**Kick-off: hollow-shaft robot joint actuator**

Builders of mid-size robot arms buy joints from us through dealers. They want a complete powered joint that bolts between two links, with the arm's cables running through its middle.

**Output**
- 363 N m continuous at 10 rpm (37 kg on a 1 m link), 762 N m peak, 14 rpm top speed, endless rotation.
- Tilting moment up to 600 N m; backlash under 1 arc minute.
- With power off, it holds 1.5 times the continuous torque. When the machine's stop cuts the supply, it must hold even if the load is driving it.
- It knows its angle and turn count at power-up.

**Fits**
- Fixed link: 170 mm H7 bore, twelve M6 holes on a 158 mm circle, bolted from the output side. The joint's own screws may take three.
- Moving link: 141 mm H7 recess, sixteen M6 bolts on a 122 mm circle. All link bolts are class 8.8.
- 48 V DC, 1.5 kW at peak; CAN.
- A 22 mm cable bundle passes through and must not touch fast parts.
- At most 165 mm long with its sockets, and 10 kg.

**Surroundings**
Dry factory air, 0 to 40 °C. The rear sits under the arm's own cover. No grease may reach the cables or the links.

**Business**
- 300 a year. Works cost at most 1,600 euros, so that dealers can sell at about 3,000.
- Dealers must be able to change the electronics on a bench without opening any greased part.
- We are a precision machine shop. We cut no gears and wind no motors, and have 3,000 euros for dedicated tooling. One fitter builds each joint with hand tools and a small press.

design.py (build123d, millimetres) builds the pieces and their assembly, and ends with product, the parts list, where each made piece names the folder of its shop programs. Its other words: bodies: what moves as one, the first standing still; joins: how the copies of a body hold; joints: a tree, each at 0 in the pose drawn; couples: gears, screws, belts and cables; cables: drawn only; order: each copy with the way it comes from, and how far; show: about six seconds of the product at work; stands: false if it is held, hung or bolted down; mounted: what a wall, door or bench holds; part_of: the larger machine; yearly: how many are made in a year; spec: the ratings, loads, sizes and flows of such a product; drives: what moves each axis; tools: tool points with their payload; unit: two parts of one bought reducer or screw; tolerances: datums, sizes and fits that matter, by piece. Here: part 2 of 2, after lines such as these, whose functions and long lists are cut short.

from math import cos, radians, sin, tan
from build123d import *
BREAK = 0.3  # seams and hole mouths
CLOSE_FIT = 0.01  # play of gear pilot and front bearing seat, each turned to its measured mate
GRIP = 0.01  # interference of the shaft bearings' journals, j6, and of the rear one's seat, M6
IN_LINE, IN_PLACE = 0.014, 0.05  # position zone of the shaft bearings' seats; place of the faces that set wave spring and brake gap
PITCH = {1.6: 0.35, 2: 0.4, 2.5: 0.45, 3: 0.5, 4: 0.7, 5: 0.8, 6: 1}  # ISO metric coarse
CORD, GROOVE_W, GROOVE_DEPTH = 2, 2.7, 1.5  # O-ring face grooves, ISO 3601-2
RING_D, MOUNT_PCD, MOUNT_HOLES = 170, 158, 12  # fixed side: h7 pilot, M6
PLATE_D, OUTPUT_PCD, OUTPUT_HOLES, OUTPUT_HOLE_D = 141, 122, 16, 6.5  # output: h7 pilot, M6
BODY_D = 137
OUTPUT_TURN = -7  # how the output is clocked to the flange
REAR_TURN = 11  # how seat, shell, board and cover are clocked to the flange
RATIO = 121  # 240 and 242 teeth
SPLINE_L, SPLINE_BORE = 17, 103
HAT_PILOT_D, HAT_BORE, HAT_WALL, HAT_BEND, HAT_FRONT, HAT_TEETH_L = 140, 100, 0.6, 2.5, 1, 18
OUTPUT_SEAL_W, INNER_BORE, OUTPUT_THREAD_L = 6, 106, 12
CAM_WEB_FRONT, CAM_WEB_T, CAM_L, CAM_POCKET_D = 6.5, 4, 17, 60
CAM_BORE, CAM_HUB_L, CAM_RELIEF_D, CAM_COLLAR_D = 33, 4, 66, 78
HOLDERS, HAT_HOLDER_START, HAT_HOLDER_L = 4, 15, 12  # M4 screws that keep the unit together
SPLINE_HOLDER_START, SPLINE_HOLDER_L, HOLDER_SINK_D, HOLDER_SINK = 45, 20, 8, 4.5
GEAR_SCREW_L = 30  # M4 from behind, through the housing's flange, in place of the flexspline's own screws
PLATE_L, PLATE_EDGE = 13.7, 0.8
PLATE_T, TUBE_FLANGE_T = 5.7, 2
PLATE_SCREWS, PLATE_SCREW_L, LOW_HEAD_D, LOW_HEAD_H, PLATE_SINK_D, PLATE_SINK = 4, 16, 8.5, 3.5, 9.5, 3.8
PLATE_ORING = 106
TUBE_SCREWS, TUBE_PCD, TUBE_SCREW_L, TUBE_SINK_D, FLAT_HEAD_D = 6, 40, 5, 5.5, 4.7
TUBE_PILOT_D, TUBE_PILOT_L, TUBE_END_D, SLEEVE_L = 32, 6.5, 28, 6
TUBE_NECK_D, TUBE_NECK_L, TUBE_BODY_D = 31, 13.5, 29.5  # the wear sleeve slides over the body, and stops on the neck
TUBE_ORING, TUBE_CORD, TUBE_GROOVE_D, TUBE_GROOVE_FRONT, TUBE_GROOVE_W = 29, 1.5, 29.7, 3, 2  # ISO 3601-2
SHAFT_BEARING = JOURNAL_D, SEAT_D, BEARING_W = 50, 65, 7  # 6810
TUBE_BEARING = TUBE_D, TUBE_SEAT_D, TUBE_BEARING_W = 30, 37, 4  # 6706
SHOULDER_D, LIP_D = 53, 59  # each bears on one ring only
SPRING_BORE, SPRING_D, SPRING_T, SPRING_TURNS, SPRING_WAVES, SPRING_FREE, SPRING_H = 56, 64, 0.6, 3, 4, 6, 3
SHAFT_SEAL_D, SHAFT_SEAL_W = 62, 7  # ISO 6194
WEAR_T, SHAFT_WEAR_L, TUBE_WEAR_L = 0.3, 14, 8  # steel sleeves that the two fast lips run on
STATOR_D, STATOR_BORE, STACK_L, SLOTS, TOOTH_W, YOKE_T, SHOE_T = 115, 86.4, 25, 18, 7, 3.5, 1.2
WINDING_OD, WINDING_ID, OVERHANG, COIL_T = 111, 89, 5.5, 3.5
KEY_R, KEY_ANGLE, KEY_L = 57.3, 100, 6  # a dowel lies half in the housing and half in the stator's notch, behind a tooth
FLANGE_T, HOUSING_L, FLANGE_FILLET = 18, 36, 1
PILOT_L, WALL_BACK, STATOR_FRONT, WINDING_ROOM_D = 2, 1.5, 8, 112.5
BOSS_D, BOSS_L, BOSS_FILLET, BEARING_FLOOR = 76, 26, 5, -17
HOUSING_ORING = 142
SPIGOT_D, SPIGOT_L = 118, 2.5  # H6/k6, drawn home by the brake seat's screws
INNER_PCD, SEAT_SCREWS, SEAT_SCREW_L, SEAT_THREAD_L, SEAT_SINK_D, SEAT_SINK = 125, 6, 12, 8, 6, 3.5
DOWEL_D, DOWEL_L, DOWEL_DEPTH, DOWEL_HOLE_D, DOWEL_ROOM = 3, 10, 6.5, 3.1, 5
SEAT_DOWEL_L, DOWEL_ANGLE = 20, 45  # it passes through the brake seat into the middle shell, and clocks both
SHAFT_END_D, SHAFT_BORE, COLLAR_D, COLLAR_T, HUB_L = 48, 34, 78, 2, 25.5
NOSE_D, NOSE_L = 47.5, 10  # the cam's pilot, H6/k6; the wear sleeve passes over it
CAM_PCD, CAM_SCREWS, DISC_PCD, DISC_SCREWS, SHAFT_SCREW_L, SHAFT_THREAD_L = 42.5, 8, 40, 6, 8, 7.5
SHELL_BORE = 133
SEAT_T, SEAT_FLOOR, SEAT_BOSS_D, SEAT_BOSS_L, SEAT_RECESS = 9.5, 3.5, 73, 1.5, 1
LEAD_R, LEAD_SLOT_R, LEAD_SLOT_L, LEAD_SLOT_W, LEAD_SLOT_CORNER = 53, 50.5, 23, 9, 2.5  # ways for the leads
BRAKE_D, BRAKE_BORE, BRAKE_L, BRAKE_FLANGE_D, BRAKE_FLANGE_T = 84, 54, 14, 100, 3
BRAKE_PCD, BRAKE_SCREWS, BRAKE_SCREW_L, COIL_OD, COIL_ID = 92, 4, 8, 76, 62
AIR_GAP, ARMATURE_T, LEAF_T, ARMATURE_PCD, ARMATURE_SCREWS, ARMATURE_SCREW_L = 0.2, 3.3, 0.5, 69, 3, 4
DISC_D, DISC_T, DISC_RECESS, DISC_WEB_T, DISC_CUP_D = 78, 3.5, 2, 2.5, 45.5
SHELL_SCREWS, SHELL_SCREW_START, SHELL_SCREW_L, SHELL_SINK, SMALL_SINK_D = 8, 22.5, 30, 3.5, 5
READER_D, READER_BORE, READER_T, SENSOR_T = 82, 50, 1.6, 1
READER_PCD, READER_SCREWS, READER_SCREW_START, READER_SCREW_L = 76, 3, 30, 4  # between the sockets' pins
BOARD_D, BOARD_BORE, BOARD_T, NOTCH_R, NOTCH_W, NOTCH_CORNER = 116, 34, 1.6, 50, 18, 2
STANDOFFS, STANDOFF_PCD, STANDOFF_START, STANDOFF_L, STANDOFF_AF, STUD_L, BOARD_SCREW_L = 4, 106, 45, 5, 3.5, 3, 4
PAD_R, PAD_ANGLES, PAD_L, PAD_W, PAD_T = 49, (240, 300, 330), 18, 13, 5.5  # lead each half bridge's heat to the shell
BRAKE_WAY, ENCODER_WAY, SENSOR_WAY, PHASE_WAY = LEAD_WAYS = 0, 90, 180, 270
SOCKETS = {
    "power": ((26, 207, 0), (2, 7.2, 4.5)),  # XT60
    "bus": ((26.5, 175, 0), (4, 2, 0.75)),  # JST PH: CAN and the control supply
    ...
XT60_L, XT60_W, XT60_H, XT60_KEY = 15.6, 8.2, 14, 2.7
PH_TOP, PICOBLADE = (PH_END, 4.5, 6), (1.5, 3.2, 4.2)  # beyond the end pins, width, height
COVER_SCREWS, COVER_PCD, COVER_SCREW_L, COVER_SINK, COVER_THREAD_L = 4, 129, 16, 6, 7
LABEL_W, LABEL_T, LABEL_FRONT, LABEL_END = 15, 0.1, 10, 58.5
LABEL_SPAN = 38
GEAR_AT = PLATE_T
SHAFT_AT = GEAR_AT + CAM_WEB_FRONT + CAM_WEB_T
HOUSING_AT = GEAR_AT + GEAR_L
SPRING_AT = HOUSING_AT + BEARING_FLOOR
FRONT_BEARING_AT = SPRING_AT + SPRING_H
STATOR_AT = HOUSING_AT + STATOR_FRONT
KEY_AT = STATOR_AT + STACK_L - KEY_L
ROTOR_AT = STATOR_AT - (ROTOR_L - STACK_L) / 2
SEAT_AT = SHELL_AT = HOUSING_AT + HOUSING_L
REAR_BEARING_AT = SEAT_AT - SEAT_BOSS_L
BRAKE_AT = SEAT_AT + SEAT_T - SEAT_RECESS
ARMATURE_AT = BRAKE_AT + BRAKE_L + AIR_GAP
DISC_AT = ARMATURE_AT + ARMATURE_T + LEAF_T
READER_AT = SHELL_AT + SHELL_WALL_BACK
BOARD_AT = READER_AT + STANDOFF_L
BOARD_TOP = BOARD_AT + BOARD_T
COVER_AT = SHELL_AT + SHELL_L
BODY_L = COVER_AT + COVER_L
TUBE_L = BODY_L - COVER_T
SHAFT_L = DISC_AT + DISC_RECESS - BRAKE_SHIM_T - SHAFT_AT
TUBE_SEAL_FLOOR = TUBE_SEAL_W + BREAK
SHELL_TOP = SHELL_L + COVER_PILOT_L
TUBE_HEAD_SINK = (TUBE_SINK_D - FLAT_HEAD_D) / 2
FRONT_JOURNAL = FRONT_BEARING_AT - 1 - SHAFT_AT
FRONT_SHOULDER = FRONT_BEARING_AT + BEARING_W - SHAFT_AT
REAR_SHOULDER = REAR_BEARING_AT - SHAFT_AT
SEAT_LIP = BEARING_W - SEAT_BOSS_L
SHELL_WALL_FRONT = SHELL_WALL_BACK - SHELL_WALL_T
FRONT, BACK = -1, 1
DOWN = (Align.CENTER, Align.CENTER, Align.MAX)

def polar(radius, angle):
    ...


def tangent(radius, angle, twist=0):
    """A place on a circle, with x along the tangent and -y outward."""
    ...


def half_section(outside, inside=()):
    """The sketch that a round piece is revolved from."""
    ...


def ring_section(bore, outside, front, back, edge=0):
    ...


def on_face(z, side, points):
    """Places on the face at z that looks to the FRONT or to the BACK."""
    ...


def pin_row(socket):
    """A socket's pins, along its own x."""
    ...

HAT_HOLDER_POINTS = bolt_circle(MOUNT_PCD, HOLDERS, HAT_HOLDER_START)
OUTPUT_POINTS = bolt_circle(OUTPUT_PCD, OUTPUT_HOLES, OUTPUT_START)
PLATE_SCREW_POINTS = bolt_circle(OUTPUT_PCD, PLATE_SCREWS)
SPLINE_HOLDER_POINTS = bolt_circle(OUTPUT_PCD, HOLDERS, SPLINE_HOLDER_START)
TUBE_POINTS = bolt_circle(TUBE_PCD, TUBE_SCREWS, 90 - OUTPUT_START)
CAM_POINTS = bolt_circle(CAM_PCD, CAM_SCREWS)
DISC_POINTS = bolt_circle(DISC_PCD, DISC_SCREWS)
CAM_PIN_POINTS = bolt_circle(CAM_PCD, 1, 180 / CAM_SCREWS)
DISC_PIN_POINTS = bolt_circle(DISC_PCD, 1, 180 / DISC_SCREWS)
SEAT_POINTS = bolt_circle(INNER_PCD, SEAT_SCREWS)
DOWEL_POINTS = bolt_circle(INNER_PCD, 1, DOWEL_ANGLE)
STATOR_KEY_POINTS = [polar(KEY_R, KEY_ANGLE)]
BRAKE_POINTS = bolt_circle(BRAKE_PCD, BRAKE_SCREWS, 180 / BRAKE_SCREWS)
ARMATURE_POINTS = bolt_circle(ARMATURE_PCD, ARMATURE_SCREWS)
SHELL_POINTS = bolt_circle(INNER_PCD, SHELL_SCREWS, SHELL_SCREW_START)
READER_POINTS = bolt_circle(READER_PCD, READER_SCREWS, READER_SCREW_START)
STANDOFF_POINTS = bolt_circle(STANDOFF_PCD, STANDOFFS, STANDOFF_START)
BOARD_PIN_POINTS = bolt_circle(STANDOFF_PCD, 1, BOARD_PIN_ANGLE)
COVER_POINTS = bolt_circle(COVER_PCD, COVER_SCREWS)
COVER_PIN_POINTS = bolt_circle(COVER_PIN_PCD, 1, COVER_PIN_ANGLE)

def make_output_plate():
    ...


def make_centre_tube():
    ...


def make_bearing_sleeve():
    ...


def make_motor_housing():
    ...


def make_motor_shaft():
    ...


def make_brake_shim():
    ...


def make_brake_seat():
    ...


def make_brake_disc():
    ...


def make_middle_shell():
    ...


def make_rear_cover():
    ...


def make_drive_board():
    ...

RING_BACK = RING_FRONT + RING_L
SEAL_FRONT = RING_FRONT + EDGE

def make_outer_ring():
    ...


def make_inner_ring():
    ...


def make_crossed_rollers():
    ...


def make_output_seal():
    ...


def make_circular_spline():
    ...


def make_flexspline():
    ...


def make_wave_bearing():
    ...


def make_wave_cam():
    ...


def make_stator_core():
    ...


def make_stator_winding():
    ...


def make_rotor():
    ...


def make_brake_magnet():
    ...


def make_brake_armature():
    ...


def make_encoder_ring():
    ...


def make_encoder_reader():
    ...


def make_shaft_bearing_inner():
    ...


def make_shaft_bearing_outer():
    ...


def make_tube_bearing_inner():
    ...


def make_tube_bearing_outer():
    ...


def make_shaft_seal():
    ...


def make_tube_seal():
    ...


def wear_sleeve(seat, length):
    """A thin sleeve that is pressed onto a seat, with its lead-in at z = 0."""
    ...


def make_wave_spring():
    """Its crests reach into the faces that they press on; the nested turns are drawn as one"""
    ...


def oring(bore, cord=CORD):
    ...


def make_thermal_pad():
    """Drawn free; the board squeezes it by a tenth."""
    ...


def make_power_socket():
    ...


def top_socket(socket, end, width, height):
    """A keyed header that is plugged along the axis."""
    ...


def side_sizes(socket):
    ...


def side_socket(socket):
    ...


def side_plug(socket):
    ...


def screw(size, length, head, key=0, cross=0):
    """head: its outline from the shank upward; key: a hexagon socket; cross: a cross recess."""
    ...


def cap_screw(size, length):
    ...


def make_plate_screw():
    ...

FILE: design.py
def make_tube_screw():
    return screw(2.5, TUBE_SCREW_L, [(2.5, (2.5 - FLAT_HEAD_D) / 2, 0), (FLAT_HEAD_D, 0, 0)], cross=2.8)


def make_armature_screw():
    return screw(3, ARMATURE_SCREW_L, [(3, 0, 0), (5.7, 0, 0), (5.7, 0.3, 0), (4.6, 1.1, 0), (2.6, 1.65, 0)], key=2)


def make_board_screw():
    return screw(2, BOARD_SCREW_L, [(2, 0, 0), (4, 0, 0), (4, 1.6, -0.8)], cross=2.1)


def make_standoff():
    with BuildPart() as standoff:
        with BuildSketch():
            RegularPolygon(STANDOFF_AF / 2, 6, major_radius=False)
        extrude(amount=STANDOFF_L)
        Cylinder(1, STUD_L, align=DOWN)
        with Locations((0, 0, STANDOFF_L)):
            Cylinder(1, STUD_L, align=DOWN, mode=Mode.SUBTRACT)
    return standoff.part


def make_dowel(length=DOWEL_L):
    with BuildPart() as dowel:
        revolve(half_section([(0, 0, 0), (DOWEL_D, 0, BREAK), (DOWEL_D, length, BREAK), (0, length, 0)]), Axis.Z)
    return dowel.part


def make_label():
    with BuildPart() as label:
        revolve(ring_section(BODY_D, BODY_D + 2 * LABEL_T, 0, LABEL_W), Axis.Z, LABEL_SPAN)
    return label.part


# ---- Places: the joint lies on its bearing ring, with the output toward -y
AXIS = Plane((0, 0, RING_D / 2), x_dir=(-1, 0, 0), z_dir=(0, 1, 0)).location
OUTPUT = AXIS * Rot(0, 0, OUTPUT_TURN)
REAR = AXIS * Rot(0, 0, REAR_TURN)


def at(frame, z):
    return frame * Pos(0, 0, z)


def copies(piece, frame, z, side, points):
    return [frame * place * piece for place in on_face(z, side, points)]


def on_board(socket):
    return at(REAR, BOARD_TOP) * tangent(*SOCKETS[socket][0])


if __name__ == "__main__":
    shaft_inner, shaft_outer, dowel, pad = make_shaft_bearing_inner(), make_shaft_bearing_outer(), make_dowel(), make_thermal_pad()
    bearing_stations = FRONT_BEARING_AT, REAR_BEARING_AT
    signal_socket, pair_socket, pair_plug = top_socket("can", *PICOBLADE), side_socket("brake"), side_plug("brake")
    assembly = Compound(children=[
        at(AXIS, HOUSING_AT) * make_motor_housing(),  # Motor housing-1
        at(REAR, STATOR_AT) * make_stator_core(),  # Stator core-1
        at(REAR, STATOR_AT) * make_stator_winding(),  # Stator winding-1
        *copies(make_dowel(KEY_L), REAR, KEY_AT, BACK, STATOR_KEY_POINTS),  # Stator key
        at(AXIS, SHAFT_AT) * make_motor_shaft(),  # Motor shaft-1
        at(AXIS, ROTOR_AT) * make_rotor(),  # Rotor-1
        *[at(AXIS, z) * shaft_inner for z in bearing_stations],  # Shaft bearing inner
        *[at(AXIS, z) * shaft_outer for z in bearing_stations],  # Shaft bearing outer
        at(AXIS, SPRING_AT) * make_wave_spring(),  # Wave spring-1
        at(AXIS, SHAFT_AT + FRONT_JOURNAL) * Rot(180, 0, 0) * wear_sleeve(SHAFT_END_D, SHAFT_WEAR_L),  # Shaft wear sleeve-1
        at(AXIS, HOUSING_AT - BOSS_L + SHAFT_SEAL_W) * Rot(180, 0, 0) * make_shaft_seal(),  # Shaft seal-1
        at(AXIS, SHAFT_AT + TUBE_SEAL_FLOOR) * Rot(180, 0, 0) * make_tube_seal(),  # Tube seal-1
        at(AXIS, HOUSING_AT + GROOVE_DEPTH / 2) * oring(HOUSING_ORING),  # Housing O-ring-1
        at(AXIS, GEAR_AT) * make_outer_ring(),  # Bearing outer ring-1
        at(AXIS, GEAR_AT) * make_crossed_rollers(),  # Crossed rollers-1
        at(OUTPUT, GEAR_AT) * make_inner_ring(),  # Bearing inner ring-1
        at(AXIS, GEAR_AT + SEAL_FRONT) * make_output_seal(),  # Output seal-1
        at(AXIS, GEAR_AT) * make_flexspline(),  # Flexspline-1
        at(OUTPUT, GEAR_AT) * make_circular_spline(),  # Circular spline-1
        at(AXIS, GEAR_AT) * make_wave_bearing(),  # Wave generator bearing-1
        at(AXIS, GEAR_AT) * make_wave_cam(),  # Wave generator cam-1
        *copies(cap_screw(4, SPLINE_HOLDER_L), OUTPUT, GEAR_AT + HOLDER_SINK, FRONT, SPLINE_HOLDER_POINTS),  # Spline screw
        *copies(cap_screw(4, GEAR_SCREW_L), AXIS, HOUSING_AT + FLANGE_T, BACK, HAT_HOLDER_POINTS),  # Gear screw
        *copies(cap_screw(2.5, SHAFT_SCREW_L), AXIS, GEAR_AT + CAM_WEB_FRONT, FRONT, CAM_POINTS),  # Cam screw
        OUTPUT * make_output_plate(),  # Output plate-1
        at(OUTPUT, PLATE_T - GROOVE_DEPTH / 2) * oring(PLATE_ORING),  # Plate O-ring-1
        *copies(make_plate_screw(), OUTPUT, PLATE_SINK, FRONT, PLATE_SCREW_POINTS),  # Plate screw
        OUTPUT * make_centre_tube(),  # Centre tube-1
        at(OUTPUT, TUBE_GROOVE_FRONT + TUBE_GROOVE_W / 2) * oring(TUBE_ORING, TUBE_CORD),  # Tube O-ring-1
        *copies(make_tube_screw(), OUTPUT, TUBE_HEAD_SINK, FRONT, TUBE_POINTS),  # Tube screw
        at(OUTPUT, TUBE_NECK_L) * wear_sleeve(TUBE_D, TUBE_WEAR_L),  # Tube wear sleeve-1
        at(OUTPUT, TUBE_L - SLEEVE_L) * make_bearing_sleeve(),  # Bearing sleeve-1
        at(OUTPUT, TUBE_L - TUBE_BEARING_W) * make_tube_bearing_inner(),  # Tube bearing inner-1
        at(REAR, TUBE_L - TUBE_BEARING_W) * make_tube_bearing_outer(),  # Tube bearing outer-1
        at(REAR, SEAT_AT) * make_brake_seat(),  # Brake seat-1
        *copies(make_dowel(SEAT_DOWEL_L), REAR, SEAT_AT - DOWEL_DEPTH, BACK, DOWEL_POINTS),  # Seat dowel
        *copies(dowel, AXIS, SHAFT_AT + DOWEL_DEPTH, FRONT, CAM_PIN_POINTS),  # Dowel
        *copies(dowel, AXIS, SHAFT_AT + SHAFT_L - DOWEL_DEPTH, BACK, DISC_PIN_POINTS),  # Dowel
        *copies(dowel, REAR, SHELL_AT + SHELL_WALL_FRONT, BACK, BOARD_PIN_POINTS),  # Dowel
        *copies(dowel, REAR, SHELL_AT + SHELL_TOP - DOWEL_DEPTH, BACK, COVER_PIN_POINTS),  # Dowel
        *copies(cap_screw(3, SEAT_SCREW_L), REAR, SEAT_AT + SEAT_T - SEAT_SINK, BACK, SEAT_POINTS),  # Seat screw
        at(REAR, BRAKE_AT) * make_brake_magnet(),  # Brake magnet-1
        *copies(cap_screw(3, BRAKE_SCREW_L), REAR, BRAKE_AT + BRAKE_FLANGE_T, BACK, BRAKE_POINTS),  # Brake screw
        at(AXIS, ARMATURE_AT) * make_brake_armature(),  # Brake armature-1
        *copies(make_armature_screw(), AXIS, ARMATURE_AT + ARMATURE_T, FRONT, ARMATURE_POINTS),  # Armature screw
        at(AXIS, SHAFT_AT + SHAFT_L) * make_brake_shim(),  # Brake shim-1
        at(AXIS, DISC_AT) * make_brake_disc(),  # Brake disc-1
        *copies(cap_screw(2.5, SHAFT_SCREW_L), AXIS, DISC_AT + DISC_RECESS + DISC_WEB_T, BACK, DISC_POINTS),  # Disc screw
        at(AXIS, DISC_AT + DISC_T) * make_encoder_ring(),  # Encoder ring-1
        at(REAR, SHELL_AT) * make_middle_shell(),  # Middle shell-1
        *copies(cap_screw(2.5, SHELL_SCREW_L), REAR, SHELL_AT + SHELL_TOP - SHELL_SINK, BACK, SHELL_POINTS),  # Shell screw
        at(REAR, READER_AT) * make_encoder_reader(),  # Encoder reader-1
        *copies(cap_screw(1.6, READER_SCREW_L), REAR, READER_AT + READER_T, BACK, READER_POINTS),  # Reader screw
        *copies(make_standoff(), REAR, READER_AT, BACK, STANDOFF_POINTS),  # Standoff
        *[at(REAR, READER_AT) * tangent(PAD_R, angle) * pad for angle in PAD_ANGLES],  # Thermal pad
        at(REAR, BOARD_AT) * make_drive_board(),  # Drive board-1
        *copies(make_board_screw(), REAR, BOARD_TOP, BACK, STANDOFF_POINTS),  # Board screw
        on_board("power") * make_power_socket(),  # Power socket-1
        on_board("bus") * top_socket("bus", *PH_TOP),  # Bus socket-1
        on_board("can") * signal_socket,  # Signal socket-1
        on_board("program") * signal_socket,  # Signal socket-2
        on_board("battery") * top_socket("battery", *PICOBLADE),  # Battery socket-1
        on_board("phase") * side_socket("phase"),  # Phase socket-1
        on_board("phase") * side_plug("phase"),  # Phase plug-1
        on_board("brake") * pair_socket,  # Two-pole socket-1
        on_board("brake") * pair_plug,  # Two-pole plug-1
        on_board("sensor") * pair_socket,  # Two-pole socket-2
        on_board("sensor") * pair_plug,  # Two-pole plug-2
        on_board("encoder") * side_socket("encoder"),  # Encoder socket-1
        on_board("encoder") * side_plug("encoder"),  # Encoder plug-1
        at(REAR, COVER_AT) * make_rear_cover(),  # Rear cover-1
        *copies(cap_screw(2.5, COVER_SCREW_L), REAR, BODY_L - COVER_SINK, BACK, COVER_POINTS),  # Cover screw
        at(REAR, SHELL_AT + LABEL_FRONT) * Rot(0, 0, LABEL_END - LABEL_SPAN) * make_label(),  # Label-1
    ])


# ---- The product
def names(piece, count):
    return [f"{piece}-{k + 1}" for k in range(count)]


def threads(size, points, start, end, male=False):
    return [{"male": male, "d": size, "pitch": PITCH[size], "from": [x, y, start], "to": [x, y, end]} for x, y in points]


def made(folder, material, finish="natural anodised aluminium"):
    return {"folder": folder, "material": material, "finish": finish}


def bought(name, material, finish, grams=None, **more):
    return {"bought": name, "material": material, "finish": finish, **({"grams": grams} if grams else {}), **more}


def cap(size, length, finish="blackened steel"):
    return {"bought": f"ISO4762 M{size}x{length}", "finish": finish}


def lead(d, finish, way, across, route):
    """A lead at one of the four ways: route lists radius, station and its heading outward and rearward."""
    frame = REAR * Rot(0, 0, way)
    points = [((frame * Pos(r, across, z)).position, (frame * Pos(r + out, across, z + back)).position) for r, z, out, back in route]
    return {"d": d, "finish": finish, "through": [["housing", list(p), list(q - p)] for p, q in points]}


def to_plug(socket, r):
    """The last of a lead's route: through the board's notch, and round into its plug."""
    _, height, _, front, length = side_sizes(socket)
    back, level = SOCKETS[socket][0][0] + front + length, BOARD_TOP + height / 2
    return [(r, level - (r - back), 0, 1), (back, level, -1, 0)]


def step(put, side, travel):
    return {"put": put, "from": [0, side, 0], "travel": travel}


def spot(d, z):
    return [d / 2, 0, z]


def held_round(d, z, size, **more):
    return {"at": spot(d, z), "size": size, **more}


def held_face(d, z):
    return {"at": spot(d, z), "place": IN_PLACE}


GEAR = f"strain wave reducer, hat type size 40, {RATIO}:1, with crossed roller bearing"
MOTOR = "frameless servo motor 115 x 25, 48 V 14.1 A rms 0.293 N m/A, with thermistor"
BRAKE = "permanent-magnet power-off brake 6 N m, 48 V 12 W"
ENCODER = "absolute multi-turn magnetic ring encoder 48 x 67, 17 bit and 16 bit of turns, 5 V"
# C4 clearance, 0.03 to 0.05: the aluminium shaft takes 0.028 of it at 80 C, and the wave spring takes up the rest.
BEARING_6810, BEARING_6706 = "ball bearing 6810-ZZ/C4 50 x 65 x 7", "ball bearing 6706-2RS 30 x 37 x 4"
WEAR_SLEEVE = "seal wear sleeve {} x {}, hard-coated stainless steel, ground without lead"
GEAR_UNIT = ["Bearing outer ring-1", "Crossed rollers-1", "Bearing inner ring-1", "Output seal-1", "Flexspline-1",
             "Circular spline-1", "Wave generator bearing-1", "Wave generator cam-1"]
BOARD_SOCKETS = ["Power socket-1", "Bus socket-1", *names("Signal socket", 2), "Battery socket-1", "Phase socket-1",
                 *names("Two-pole socket", 2), "Encoder socket-1"]
PLUGS = {"Phase plug-1": ("Phase socket-1", PHASE_WAY), "Two-pole plug-1": ("Two-pole socket-1", BRAKE_WAY),
         "Two-pole plug-2": ("Two-pole socket-2", SENSOR_WAY), "Encoder plug-1": ("Encoder socket-1", ENCODER_WAY)}
CENTRE, ALONG = [0, 0, RING_D / 2], [0, 1, 0]
WINDING_END = STATOR_AT + STACK_L + OVERHANG
BRAKE_LEAD_AT = BRAKE_AT + BRAKE_L / 2
RATED_TORQUE, PEAK_TORQUE, PEAK_RPM = 363, 762, 14
# Bands from the sizes as drawn. Gear pilot and front bearing seat follow the bands of the mates that they are turned to.
NOSE_BAND, SPIGOT_BAND, REAR_SEAT_BAND, FRONT_SEAT_BAND, PILOT_BAND = [0, 0.018], [0, 0.025], [-0.014, 0.005], [-0.016, 0.003], [0, 0.04]

product = {
    "name": "Hollow-shaft robot joint actuator, 170 mm",
    "yearly": 300,
    "pieces": {
        "Motor housing": made("motor_housing", "aluminium 7075-T6"),
        "Motor shaft": made("motor_shaft", "aluminium 7075-T6"),
        "Output plate": made("output_plate", "aluminium 6061-T6"),
        "Centre tube": made("centre_tube", "aluminium 6061-T6"),
        "Brake seat": made("brake_seat", "aluminium 6061-T6"),
        "Middle shell": made("middle_shell", "aluminium 6061-T6"),
        "Rear cover": made("rear_cover", "aluminium 6061-T6"),
        "Brake disc": made("brake_disc", "mild steel S235", "zinc steel"),
        "Brake shim": made("brake_shim", "stainless steel 304", "stainless steel"),
        "Bearing sleeve": made("bearing_sleeve", "stainless steel 304", "stainless steel"),
        "Drive board": made("drive_board", "FR4", "blue plastic"),
        "Bearing outer ring": bought(GEAR, "bearing steel 100Cr6", "blackened steel", 1510, threads=threads(4, HAT_HOLDER_POINTS, RING_BACK, RING_BACK - HAT_HOLDER_L + 2)),
        "Crossed rollers": bought(GEAR, "bearing steel 100Cr6", "steel", 140),
        "Bearing inner ring": bought(GEAR, "bearing steel 100Cr6", "steel", 1010, threads=threads(6, OUTPUT_POINTS, SPLINE_L, SPLINE_L + OUTPUT_THREAD_L)
                                     + threads(4, SPLINE_HOLDER_POINTS, SPLINE_L, SPLINE_L + SPLINE_HOLDER_L / 2)),
        "Output seal": bought(GEAR, "rubber NBR", "black rubber", 25),
        "Flexspline": bought(GEAR, "alloy steel 42CrMo4", "steel", 350),
        "Circular spline": bought(GEAR, "ductile iron", "steel", 660, threads=threads(5, PLATE_SCREW_POINTS, 0, SPLINE_L)),
        "Wave generator bearing": bought(GEAR, "bearing steel 100Cr6", "steel", 220),
        "Wave generator cam": bought(GEAR, "steel C45", "steel", 290),
        "Stator core": bought(MOTOR, "electrical steel M270-35A", "dark grey paint", 500),
        "Stator winding": bought(MOTOR, "copper", "copper", 340),
        "Rotor": bought(MOTOR, "steel C45", "nickel", 270),
        "Brake magnet": bought(BRAKE, "mild steel S235", "zinc steel", 380),
        "Brake armature": bought(BRAKE, "mild steel S235", "steel", 90),
        "Encoder ring": bought(ENCODER, "stainless steel 430", "dark grey plastic", 35),
        "Encoder reader": bought(ENCODER, "FR4", "black plastic", 14),
        "Shaft bearing inner": bought(BEARING_6810, "bearing steel 100Cr6", "steel", 24),
        "Shaft bearing outer": bought(BEARING_6810, "bearing steel 100Cr6", "steel", 28),
        "Tube bearing inner": bought(BEARING_6706, "bearing steel 100Cr6", "steel", 3),
        "Tube bearing outer": bought(BEARING_6706, "bearing steel 100Cr6", "steel", 5),
        "Wave spring": bought(f"nested wave spring {SPRING_D} x {SPRING_BORE}, {SPRING_TURNS} turns of {SPRING_T}, {SPRING_FREE} high free, 540 N at {SPRING_H}",
                              "spring steel", "blackened steel", 11, flexible=True),
        "Shaft wear sleeve": bought(WEAR_SLEEVE.format(SHAFT_END_D, SHAFT_WEAR_L), "stainless steel 420", "stainless steel", 5),
        "Tube wear sleeve": bought(WEAR_SLEEVE.format(TUBE_D, TUBE_WEAR_L), "stainless steel 420", "stainless steel", 2),
        "Shaft seal": bought("radial shaft seal 48 x 62 x 7", "rubber FKM", "brown rubber", 12),
        "Tube seal": bought("radial shaft seal G 30 x 37 x 4, without spring", "rubber NBR", "black rubber", 2),
        "Thermal pad": bought(f"self-adhesive thermal gap pad {PAD_L} x {PAD_W} x {PAD_T}, 6 W/m K", "silicone", "grey rubber", 4),
        "Housing O-ring": bought(f"ORING {HOUSING_ORING}x{CORD}", "rubber NBR", "black rubber"),
        "Plate O-ring": bought(f"ORING {PLATE_ORING}x{CORD}", "rubber NBR", "black rubber"),
        "Tube O-ring": bought(f"ORING {TUBE_ORING}x{TUBE_CORD}", "rubber NBR", "black rubber"),
        # Every screw is set with medium threadlocker, which also seals the tube screws' through holes.
        "Gear screw": cap(4, GEAR_SCREW_L),
        "Spline screw": cap(4, SPLINE_HOLDER_L),
        "Cam screw": cap(2.5, SHAFT_SCREW_L),
        "Seat screw": cap(3, SEAT_SCREW_L),
        "Brake screw": cap(3, BRAKE_SCREW_L),
        "Disc screw": cap(2.5, SHAFT_SCREW_L),
        "Shell screw": cap(2.5, SHELL_SCREW_L),
        "Cover screw": cap(2.5, COVER_SCREW_L),
        "Reader screw": cap(1.6, READER_SCREW_L),
        "Armature screw": {"bought": f"ISO7380 M3x{ARMATURE_SCREW_L}", "finish": "blackened steel"},
        "Board screw": {"bought": f"ISO7045 M2x{BOARD_SCREW_L}", "finish": "stainless steel"},
        "Dowel": {"bought": f"ISO2338 {DOWEL_D}x{DOWEL_L}"},
        "Seat dowel": {"bought": f"ISO2338 {DOWEL_D}x{SEAT_DOWEL_L}"},
        "Stator key": {"bought": f"ISO2338 {DOWEL_D}x{KEY_L}"},
        "Plate screw": bought(f"low head socket screw DIN 7984 M5x{PLATE_SCREW_L}", "stainless steel 304", "stainless steel", 3.8,
                              threads=threads(5, [(0, 0)], 0, -PLATE_SCREW_L, male=True)),
        "Tube screw": bought(f"countersunk cross recess screw ISO 7046 M2.5x{TUBE_SCREW_L}", "stainless steel 304", "stainless steel", 0.3,
                             threads=threads(2.5, [(0, 0)], (2.5 - FLAT_HEAD_D) / 2, -TUBE_SCREW_L, male=True)),
        "Standoff": bought(f"hexagon standoff M2x{STANDOFF_L}, male and female", "brass C360", "brass", 0.4,
                           threads=threads(2, [(0, 0)], 0, -STUD_L, male=True) + threads(2, [(0, 0)], STANDOFF_L, STANDOFF_L - STUD_L)),
        "Power socket": bought("XT60 board connector, 2 poles, 30 A (60 A peak)", "PA6", "#f09a14 plastic", 4),
        "Bus socket": bought("JST PH header B4B, 4 poles, 2 A", "PA6", "ivory plastic", 0.3),
        "Signal socket": bought("PicoBlade header, 3 poles, 1 A", "PA6", "ivory plastic", 0.1),
        "Battery socket": bought("PicoBlade header, 2 poles, 1 A", "PA6", "ivory plastic", 0.1),
        "Phase socket": bought("MR60 right-angle board connector, 3 poles, 30 A (60 A peak)", "PA6", "#f09a14 plastic", 5),
        "Phase plug": bought("MR60 cable plug, 3 poles, 30 A (60 A peak)", "PA6", "#f09a14 plastic", 4),
        "Two-pole socket": bought("JST PH right-angle header S2B, 2 poles, 2 A", "PA6", "ivory plastic", 0.2),
        "Two-pole plug": bought("JST PH cable plug PHR-2, 2 poles, 2 A", "PA6", "ivory plastic", 0.2),
        "Encoder socket": bought("JST PH right-angle header S6B, 6 poles, 2 A", "PA6", "ivory plastic", 0.5),
        "Encoder plug": bought("JST PH cable plug PHR-6, 6 poles, 2 A", "PA6", "ivory plastic", 0.4),
        "Label": bought("self-adhesive type label 15 x 45", "PET", "black plastic", 0.1),
    },
    "bodies": {
        "housing": ["Motor housing-1"],
        "output": ["Output plate-1", "Circular spline-1", "Bearing inner ring-1", "Centre tube-1", "Tube wear sleeve-1", "Bearing sleeve-1", "Tube bearing inner-1",
                   "Plate O-ring-1", "Tube O-ring-1", *names("Plate screw", PLATE_SCREWS), *names("Tube screw", TUBE_SCREWS), *names("Spline screw", HOLDERS)],
        "rotor": ["Motor shaft-1", "Rotor-1", "Wave generator cam-1", "Wave generator bearing-1", "Shaft wear sleeve-1", "Tube seal-1", "Brake shim-1", "Brake disc-1",
                  "Brake armature-1", "Encoder ring-1", "Dowel-1", "Dowel-2", *names("Shaft bearing inner", 2), *names("Cam screw", CAM_SCREWS),
                  *names("Disc screw", DISC_SCREWS), *names("Armature screw", ARMATURE_SCREWS)],
    },
    "joins": [
        ["Stator core-1", "Motor housing-1", "glue"],
        ["Stator key-1", "Motor housing-1", "glue"],
        ["Rotor-1", "Motor shaft-1", "glue"],
        *[[ring, "Motor shaft-1", "press"] for ring in names("Shaft bearing inner", 2)],
        ["Shaft bearing outer-2", "Brake seat-1", "press"],
        ["Shaft wear sleeve-1", "Motor shaft-1", "press"],
        ["Tube wear sleeve-1", "Centre tube-1", "press"],
        ["Shaft seal-1", "Motor housing-1", "press"],
        ["Tube seal-1", "Motor shaft-1", "press"],
        ["Seat dowel-1", "Motor housing-1", "press"],
        ["Dowel-1", "Motor shaft-1", "press"],
        ["Dowel-2", "Motor shaft-1", "press"],
        ["Dowel-3", "Middle shell-1", "press"],
        ["Dowel-4", "Middle shell-1", "press"],
        ["Encoder ring-1", "Brake disc-1", "glue"],
        ["Bearing sleeve-1", "Centre tube-1", "glue"],
        ["Tube bearing outer-1", "Rear cover-1", "glue"],
        *[[pad, "Middle shell-1", "glue"] for pad in names("Thermal pad", len(PAD_ANGLES))],
        ["Label-1", "Middle shell-1", "glue"],
        *[[socket, "Drive board-1", "solder"] for socket in BOARD_SOCKETS],
        *[[plug, socket, "press"] for plug, (socket, _) in PLUGS.items()],  # their sprung contacts and friction locks hold them
    ],
    "joints": [
        {"name": "output", "type": "hinge", "on": "housing", "moves": "output", "at": CENTRE, "axis": ALONG},
        {"name": "rotor", "type": "hinge", "on": "housing", "moves": "rotor", "at": CENTRE, "axis": ALONG},
    ],
    "couples": [{"follows": "rotor", "drive": "output", "ratio": RATIO, "between": ["Wave generator bearing-1", "Circular spline-1"], "unit": True}],  # through the flexspline
    "drives": [{"joint": "output", "by": ["Stator core-1", "Rotor-1"], "rated": RATED_TORQUE, "peak": PEAK_TORQUE, "speed": PEAK_RPM * 6, "brake": True}],
    "tools": [{"on": "Output plate-1", "at": CENTRE, "payload_kg": 37}],

    # Rails: 48 V, 30 A peak, at the power socket, for the motor alone; the machine has the main fuse, and clamps braking energy at 53 V;
    #   a control supply of 48 V, 0.4 A, at the bus socket, through a 1 A fuse, for brake and converters; the motor cannot feed it;
    #   12 V 0.2 A from the board's converter for the gate drivers; 5 V and 3.3 V, 0.2 A, for encoder and logic;
    #   3.6 V from an outside cell at the battery socket, through a diode and 100 ohms, keeps the encoder's turn count.
    # Motor: the board's three half bridges, 14.1 A rms rated and 30.2 A rms peak, by three 14 AWG PTFE leads and the phase plug.
    #   At top speed its back EMF is 30 V rms between lines, 42 V at the crest; peak torque is there up to the rated 10 rpm.
    # Brake: 48 V 0.25 A from the control supply, through a 0.5 A fuse and the board's low-side switch, by a pair of leads.
    # Thermistor: an analogue input, by a pair of leads.
    # Encoder: RS-485, with a TVS array at its socket, by a six-core flat cable that is drawn as one strand
    # Memory: an EEPROM chip on the board stores the full turn count every 16,384 motor turns, as the encoder's starts again after 65,536.
    # The small outside plugs lie below the cover's face, and are pushed home through its windows with tweezers.
    # Stop button: in the machine's cabinet, where its contactor cuts each 48 V feed by a pole of its own: the gate drivers go dead and
    #   the brake closes, whatever the load returns. Over 58 V on the motor's rail a comparator stops the bridge and closes the brake.
    # There is no fan.
    "cables": [
        *[lead(2.5, colour, PHASE_WAY, across, [(LEAD_R, WINDING_END, 0, 1), *to_plug("phase", LEAD_R)])
          for (across, _), colour in zip(pin_row("phase"), ("red rubber", "yellow rubber", "blue rubber"))],
        *[lead(1, "white rubber", SENSOR_WAY, across, [(LEAD_R, WINDING_END, 0, 1), *to_plug("sensor", LEAD_R)]) for across, _ in pin_row("sensor")],
        *[lead(1.3, colour, BRAKE_WAY, across, [(BRAKE_D / 2, BRAKE_LEAD_AT, 1, 0), (LEAD_R, BRAKE_LEAD_AT + LEAD_R - BRAKE_D / 2, 0, 1), *to_plug("brake", LEAD_R)])
          for (across, _), colour in zip(pin_row("brake"), ("red rubber", "black rubber"))],
        lead(1, "grey rubber", ENCODER_WAY, 0, [(READER_D / 2, READER_AT + 1, 1, 0), (NOTCH_R - 2, READER_AT + 1, 1, 0), *to_plug("encoder", NOTCH_R + 1.5)]),
    ],
    "order": [
        step(["Motor housing-1"], BACK, 70),
        step(["Stator key-1"], BACK, 15),
        step(["Stator core-1", "Stator winding-1"], BACK, 40),
        step(["Seat dowel-1"], BACK, 10),
        step(["Wave spring-1"], BACK, 70),
        {"group": "seat", "steps": [step(["Brake seat-1"], BACK, 15), step(["Shaft bearing inner-2", "Shaft bearing outer-2"], FRONT, 12)]},
        {"group": "shaft", "steps": [
            step(["Motor shaft-1"], BACK, 110),
            step(["Tube seal-1"], FRONT, 10),
            step(["Dowel-1"], FRONT, 10),
            step(["Dowel-2"], BACK, 10),
            step(["Rotor-1"], BACK, 65),
            step(["Shaft bearing inner-1", "Shaft bearing outer-1"], FRONT, 40),
            step(["Shaft wear sleeve-1"], FRONT, 30),
            step(["@seat"], BACK, 40)]},  # pressed on by the bearing's inner ring
        step(["@shaft"], BACK, 95),  # on a guide bar, against the magnets' pull and then the wave spring
        step(names("Seat screw", SEAT_SCREWS), BACK, 20),
        step(["Shaft seal-1"], FRONT, 25),
        step(["Housing O-ring-1"], FRONT, 45),
        {"group": "gear", "steps": [  # it comes with these screws in; here it is greased, and the flexspline's four short screws are taken out
            step(GEAR_UNIT, FRONT, 60),
            step(names("Spline screw", HOLDERS), FRONT, 30)]},
        step(["@gear"], FRONT, 50),
        step(names("Gear screw", HOLDERS), BACK, 40),  # tightened after the cam's, while the rotor turns, so that the wave generator centres the gear
        step(names("Cam screw", CAM_SCREWS), FRONT, 20),
        {"group": "plate", "steps": [step(["Output plate-1"], FRONT, 20), step(["Plate O-ring-1"], BACK, 12)]},
        step(["@plate"], FRONT, 20),
        step(names("Plate screw", PLATE_SCREWS), FRONT, 25),
        step(["Brake magnet-1"], BACK, 25),
        step(names("Brake screw", BRAKE_SCREWS), BACK, 28),
        step(["Brake shim-1"], BACK, 10),
        {"group": "disc", "steps": [
            step(["Brake disc-1"], BACK, 10),
            step(["Brake armature-1"], FRONT, 10),
            step(names("Armature screw", ARMATURE_SCREWS), FRONT, 10),
            step(["Encoder ring-1"], BACK, 10)]},
        step(["@disc"], BACK, 12),
        step(names("Disc screw", DISC_SCREWS), BACK, 15),
        {"group": "shell", "steps": [step(["Middle shell-1"], BACK, 40), step(["Dowel-3", "Dowel-4"], BACK, 10)]},
        step(["@shell"], BACK, 40),
        step(names("Shell screw", SHELL_SCREWS), BACK, 40),
        step(["Encoder reader-1"], BACK, 10),
        step(names("Reader screw", READER_SCREWS), BACK, 10),
        step(names("Standoff", STANDOFFS), BACK, 10),
        step(names("Thermal pad", len(PAD_ANGLES)), BACK, 10),
        {"group": "board", "steps": [step(["Drive board-1"], BACK, 10), step(BOARD_SOCKETS, BACK, 10)]},
        step(["@board"], BACK, 12),
        step(names("Board screw", STANDOFFS), BACK, 10),
        *[{"put": [plug], "from": list((REAR * Pos(polar(1, way))).position - REAR.position), "travel": 10} for plug, (_, way) in PLUGS.items()],
        {"group": "tube", "steps": [
            step(["Centre tube-1"], FRONT, 150),
            step(["Tube O-ring-1"], BACK, 150),
            step(["Tube wear sleeve-1"], BACK, 140),
            step(["Bearing sleeve-1"], BACK, 10)]},
        step(["@tube"], FRONT, 150),  # a fitting cone on its end opens the seal's lip
        step(names("Tube screw", TUBE_SCREWS), FRONT, 10),
        {"group": "cover", "steps": [step(["Rear cover-1"], BACK, 20), step(["Tube bearing inner-1", "Tube bearing outer-1"], FRONT, 20)]},
        step(["@cover"], BACK, 25),
        step(names("Cover screw", COVER_SCREWS), BACK, 25),
        {"put": ["Label-1"], "from": list((REAR * Pos(polar(1, LABEL_END - LABEL_SPAN / 2))).position - REAR.position), "travel": 10},
    ],
    "tolerances": {
        "Motor housing": {"general": "ISO 2768-mK", "datums": [spot(RING_D - 2, 0), spot(HAT_PILOT_D - CLOSE_FIT, -PILOT_L / 2)], "features": [
            held_round(RING_D, FLANGE_T / 2, "h7", ra=1.6),
            held_round(HAT_PILOT_D - CLOSE_FIT, -PILOT_L / 2, PILOT_BAND),
            held_round(SEAT_D + CLOSE_FIT, BEARING_FLOOR / 2, FRONT_SEAT_BAND, position=IN_LINE),
            held_round(SPIGOT_D, HOUSING_L - SPIGOT_L / 2, "H6"),
            held_face(LIP_D + 2, BEARING_FLOOR)]},
        "Brake seat": {"general": "ISO 2768-mK", "datums": [spot(SHELL_BORE - 2, 0), spot(SPIGOT_D, -SPIGOT_L / 2)], "features": [
            held_round(SPIGOT_D, -SPIGOT_L / 2, SPIGOT_BAND),
            held_round(SEAT_D - GRIP, SEAT_LIP / 2, REAR_SEAT_BAND, position=IN_LINE),
            held_face(LIP_D + 2, SEAT_LIP)]},
        "Motor shaft": {"general": "ISO 2768-mK", "features": [
            held_round(NOSE_D, CAM_HUB_L / 2, NOSE_BAND),
            held_face(SHOULDER_D - 1, FRONT_SHOULDER),
            held_face(SHOULDER_D - 1, REAR_SHOULDER)]},
        "Output plate": {"general": "ISO 2768-mK", "features": [held_round(PLATE_D, PLATE_L / 2, "h7", ra=1.6)]},
    },
    "show": [{"move": {"output": 200}, "seconds": 3.6}, {"move": {"output": 110}, "seconds": 1.7}, {"move": {"output": 135}, "seconds": 0.7}],
    "stands": False,
    "mounted": ["Motor housing-1", "Bearing outer ring-1"],  # by the user's twelve M6 bolts, which carry the reaction torque
    "part_of": "robot arm",
    "spec": {
        "size": [RING_D, BOARD_TOP + XT60_H, RING_D],  # 147.7 long, and the power socket stands 1.1 proud
        "grams": 9000,
        "volts": 48,
        "watts": 1500,  # drawn at peak; the rated output is 380 W
        # The user's sixteen M6 bolts clamp link, plate and circular spline to the inner ring, and carry the output torque.
        "mates": [["Output plate-1", f"PCD {OUTPUT_PCD}"], ["Bearing outer ring-1", f"PCD {MOUNT_PCD}"]],
        "loads": [{"joint": "output", "newton_metres": PEAK_TORQUE}],
    },
}
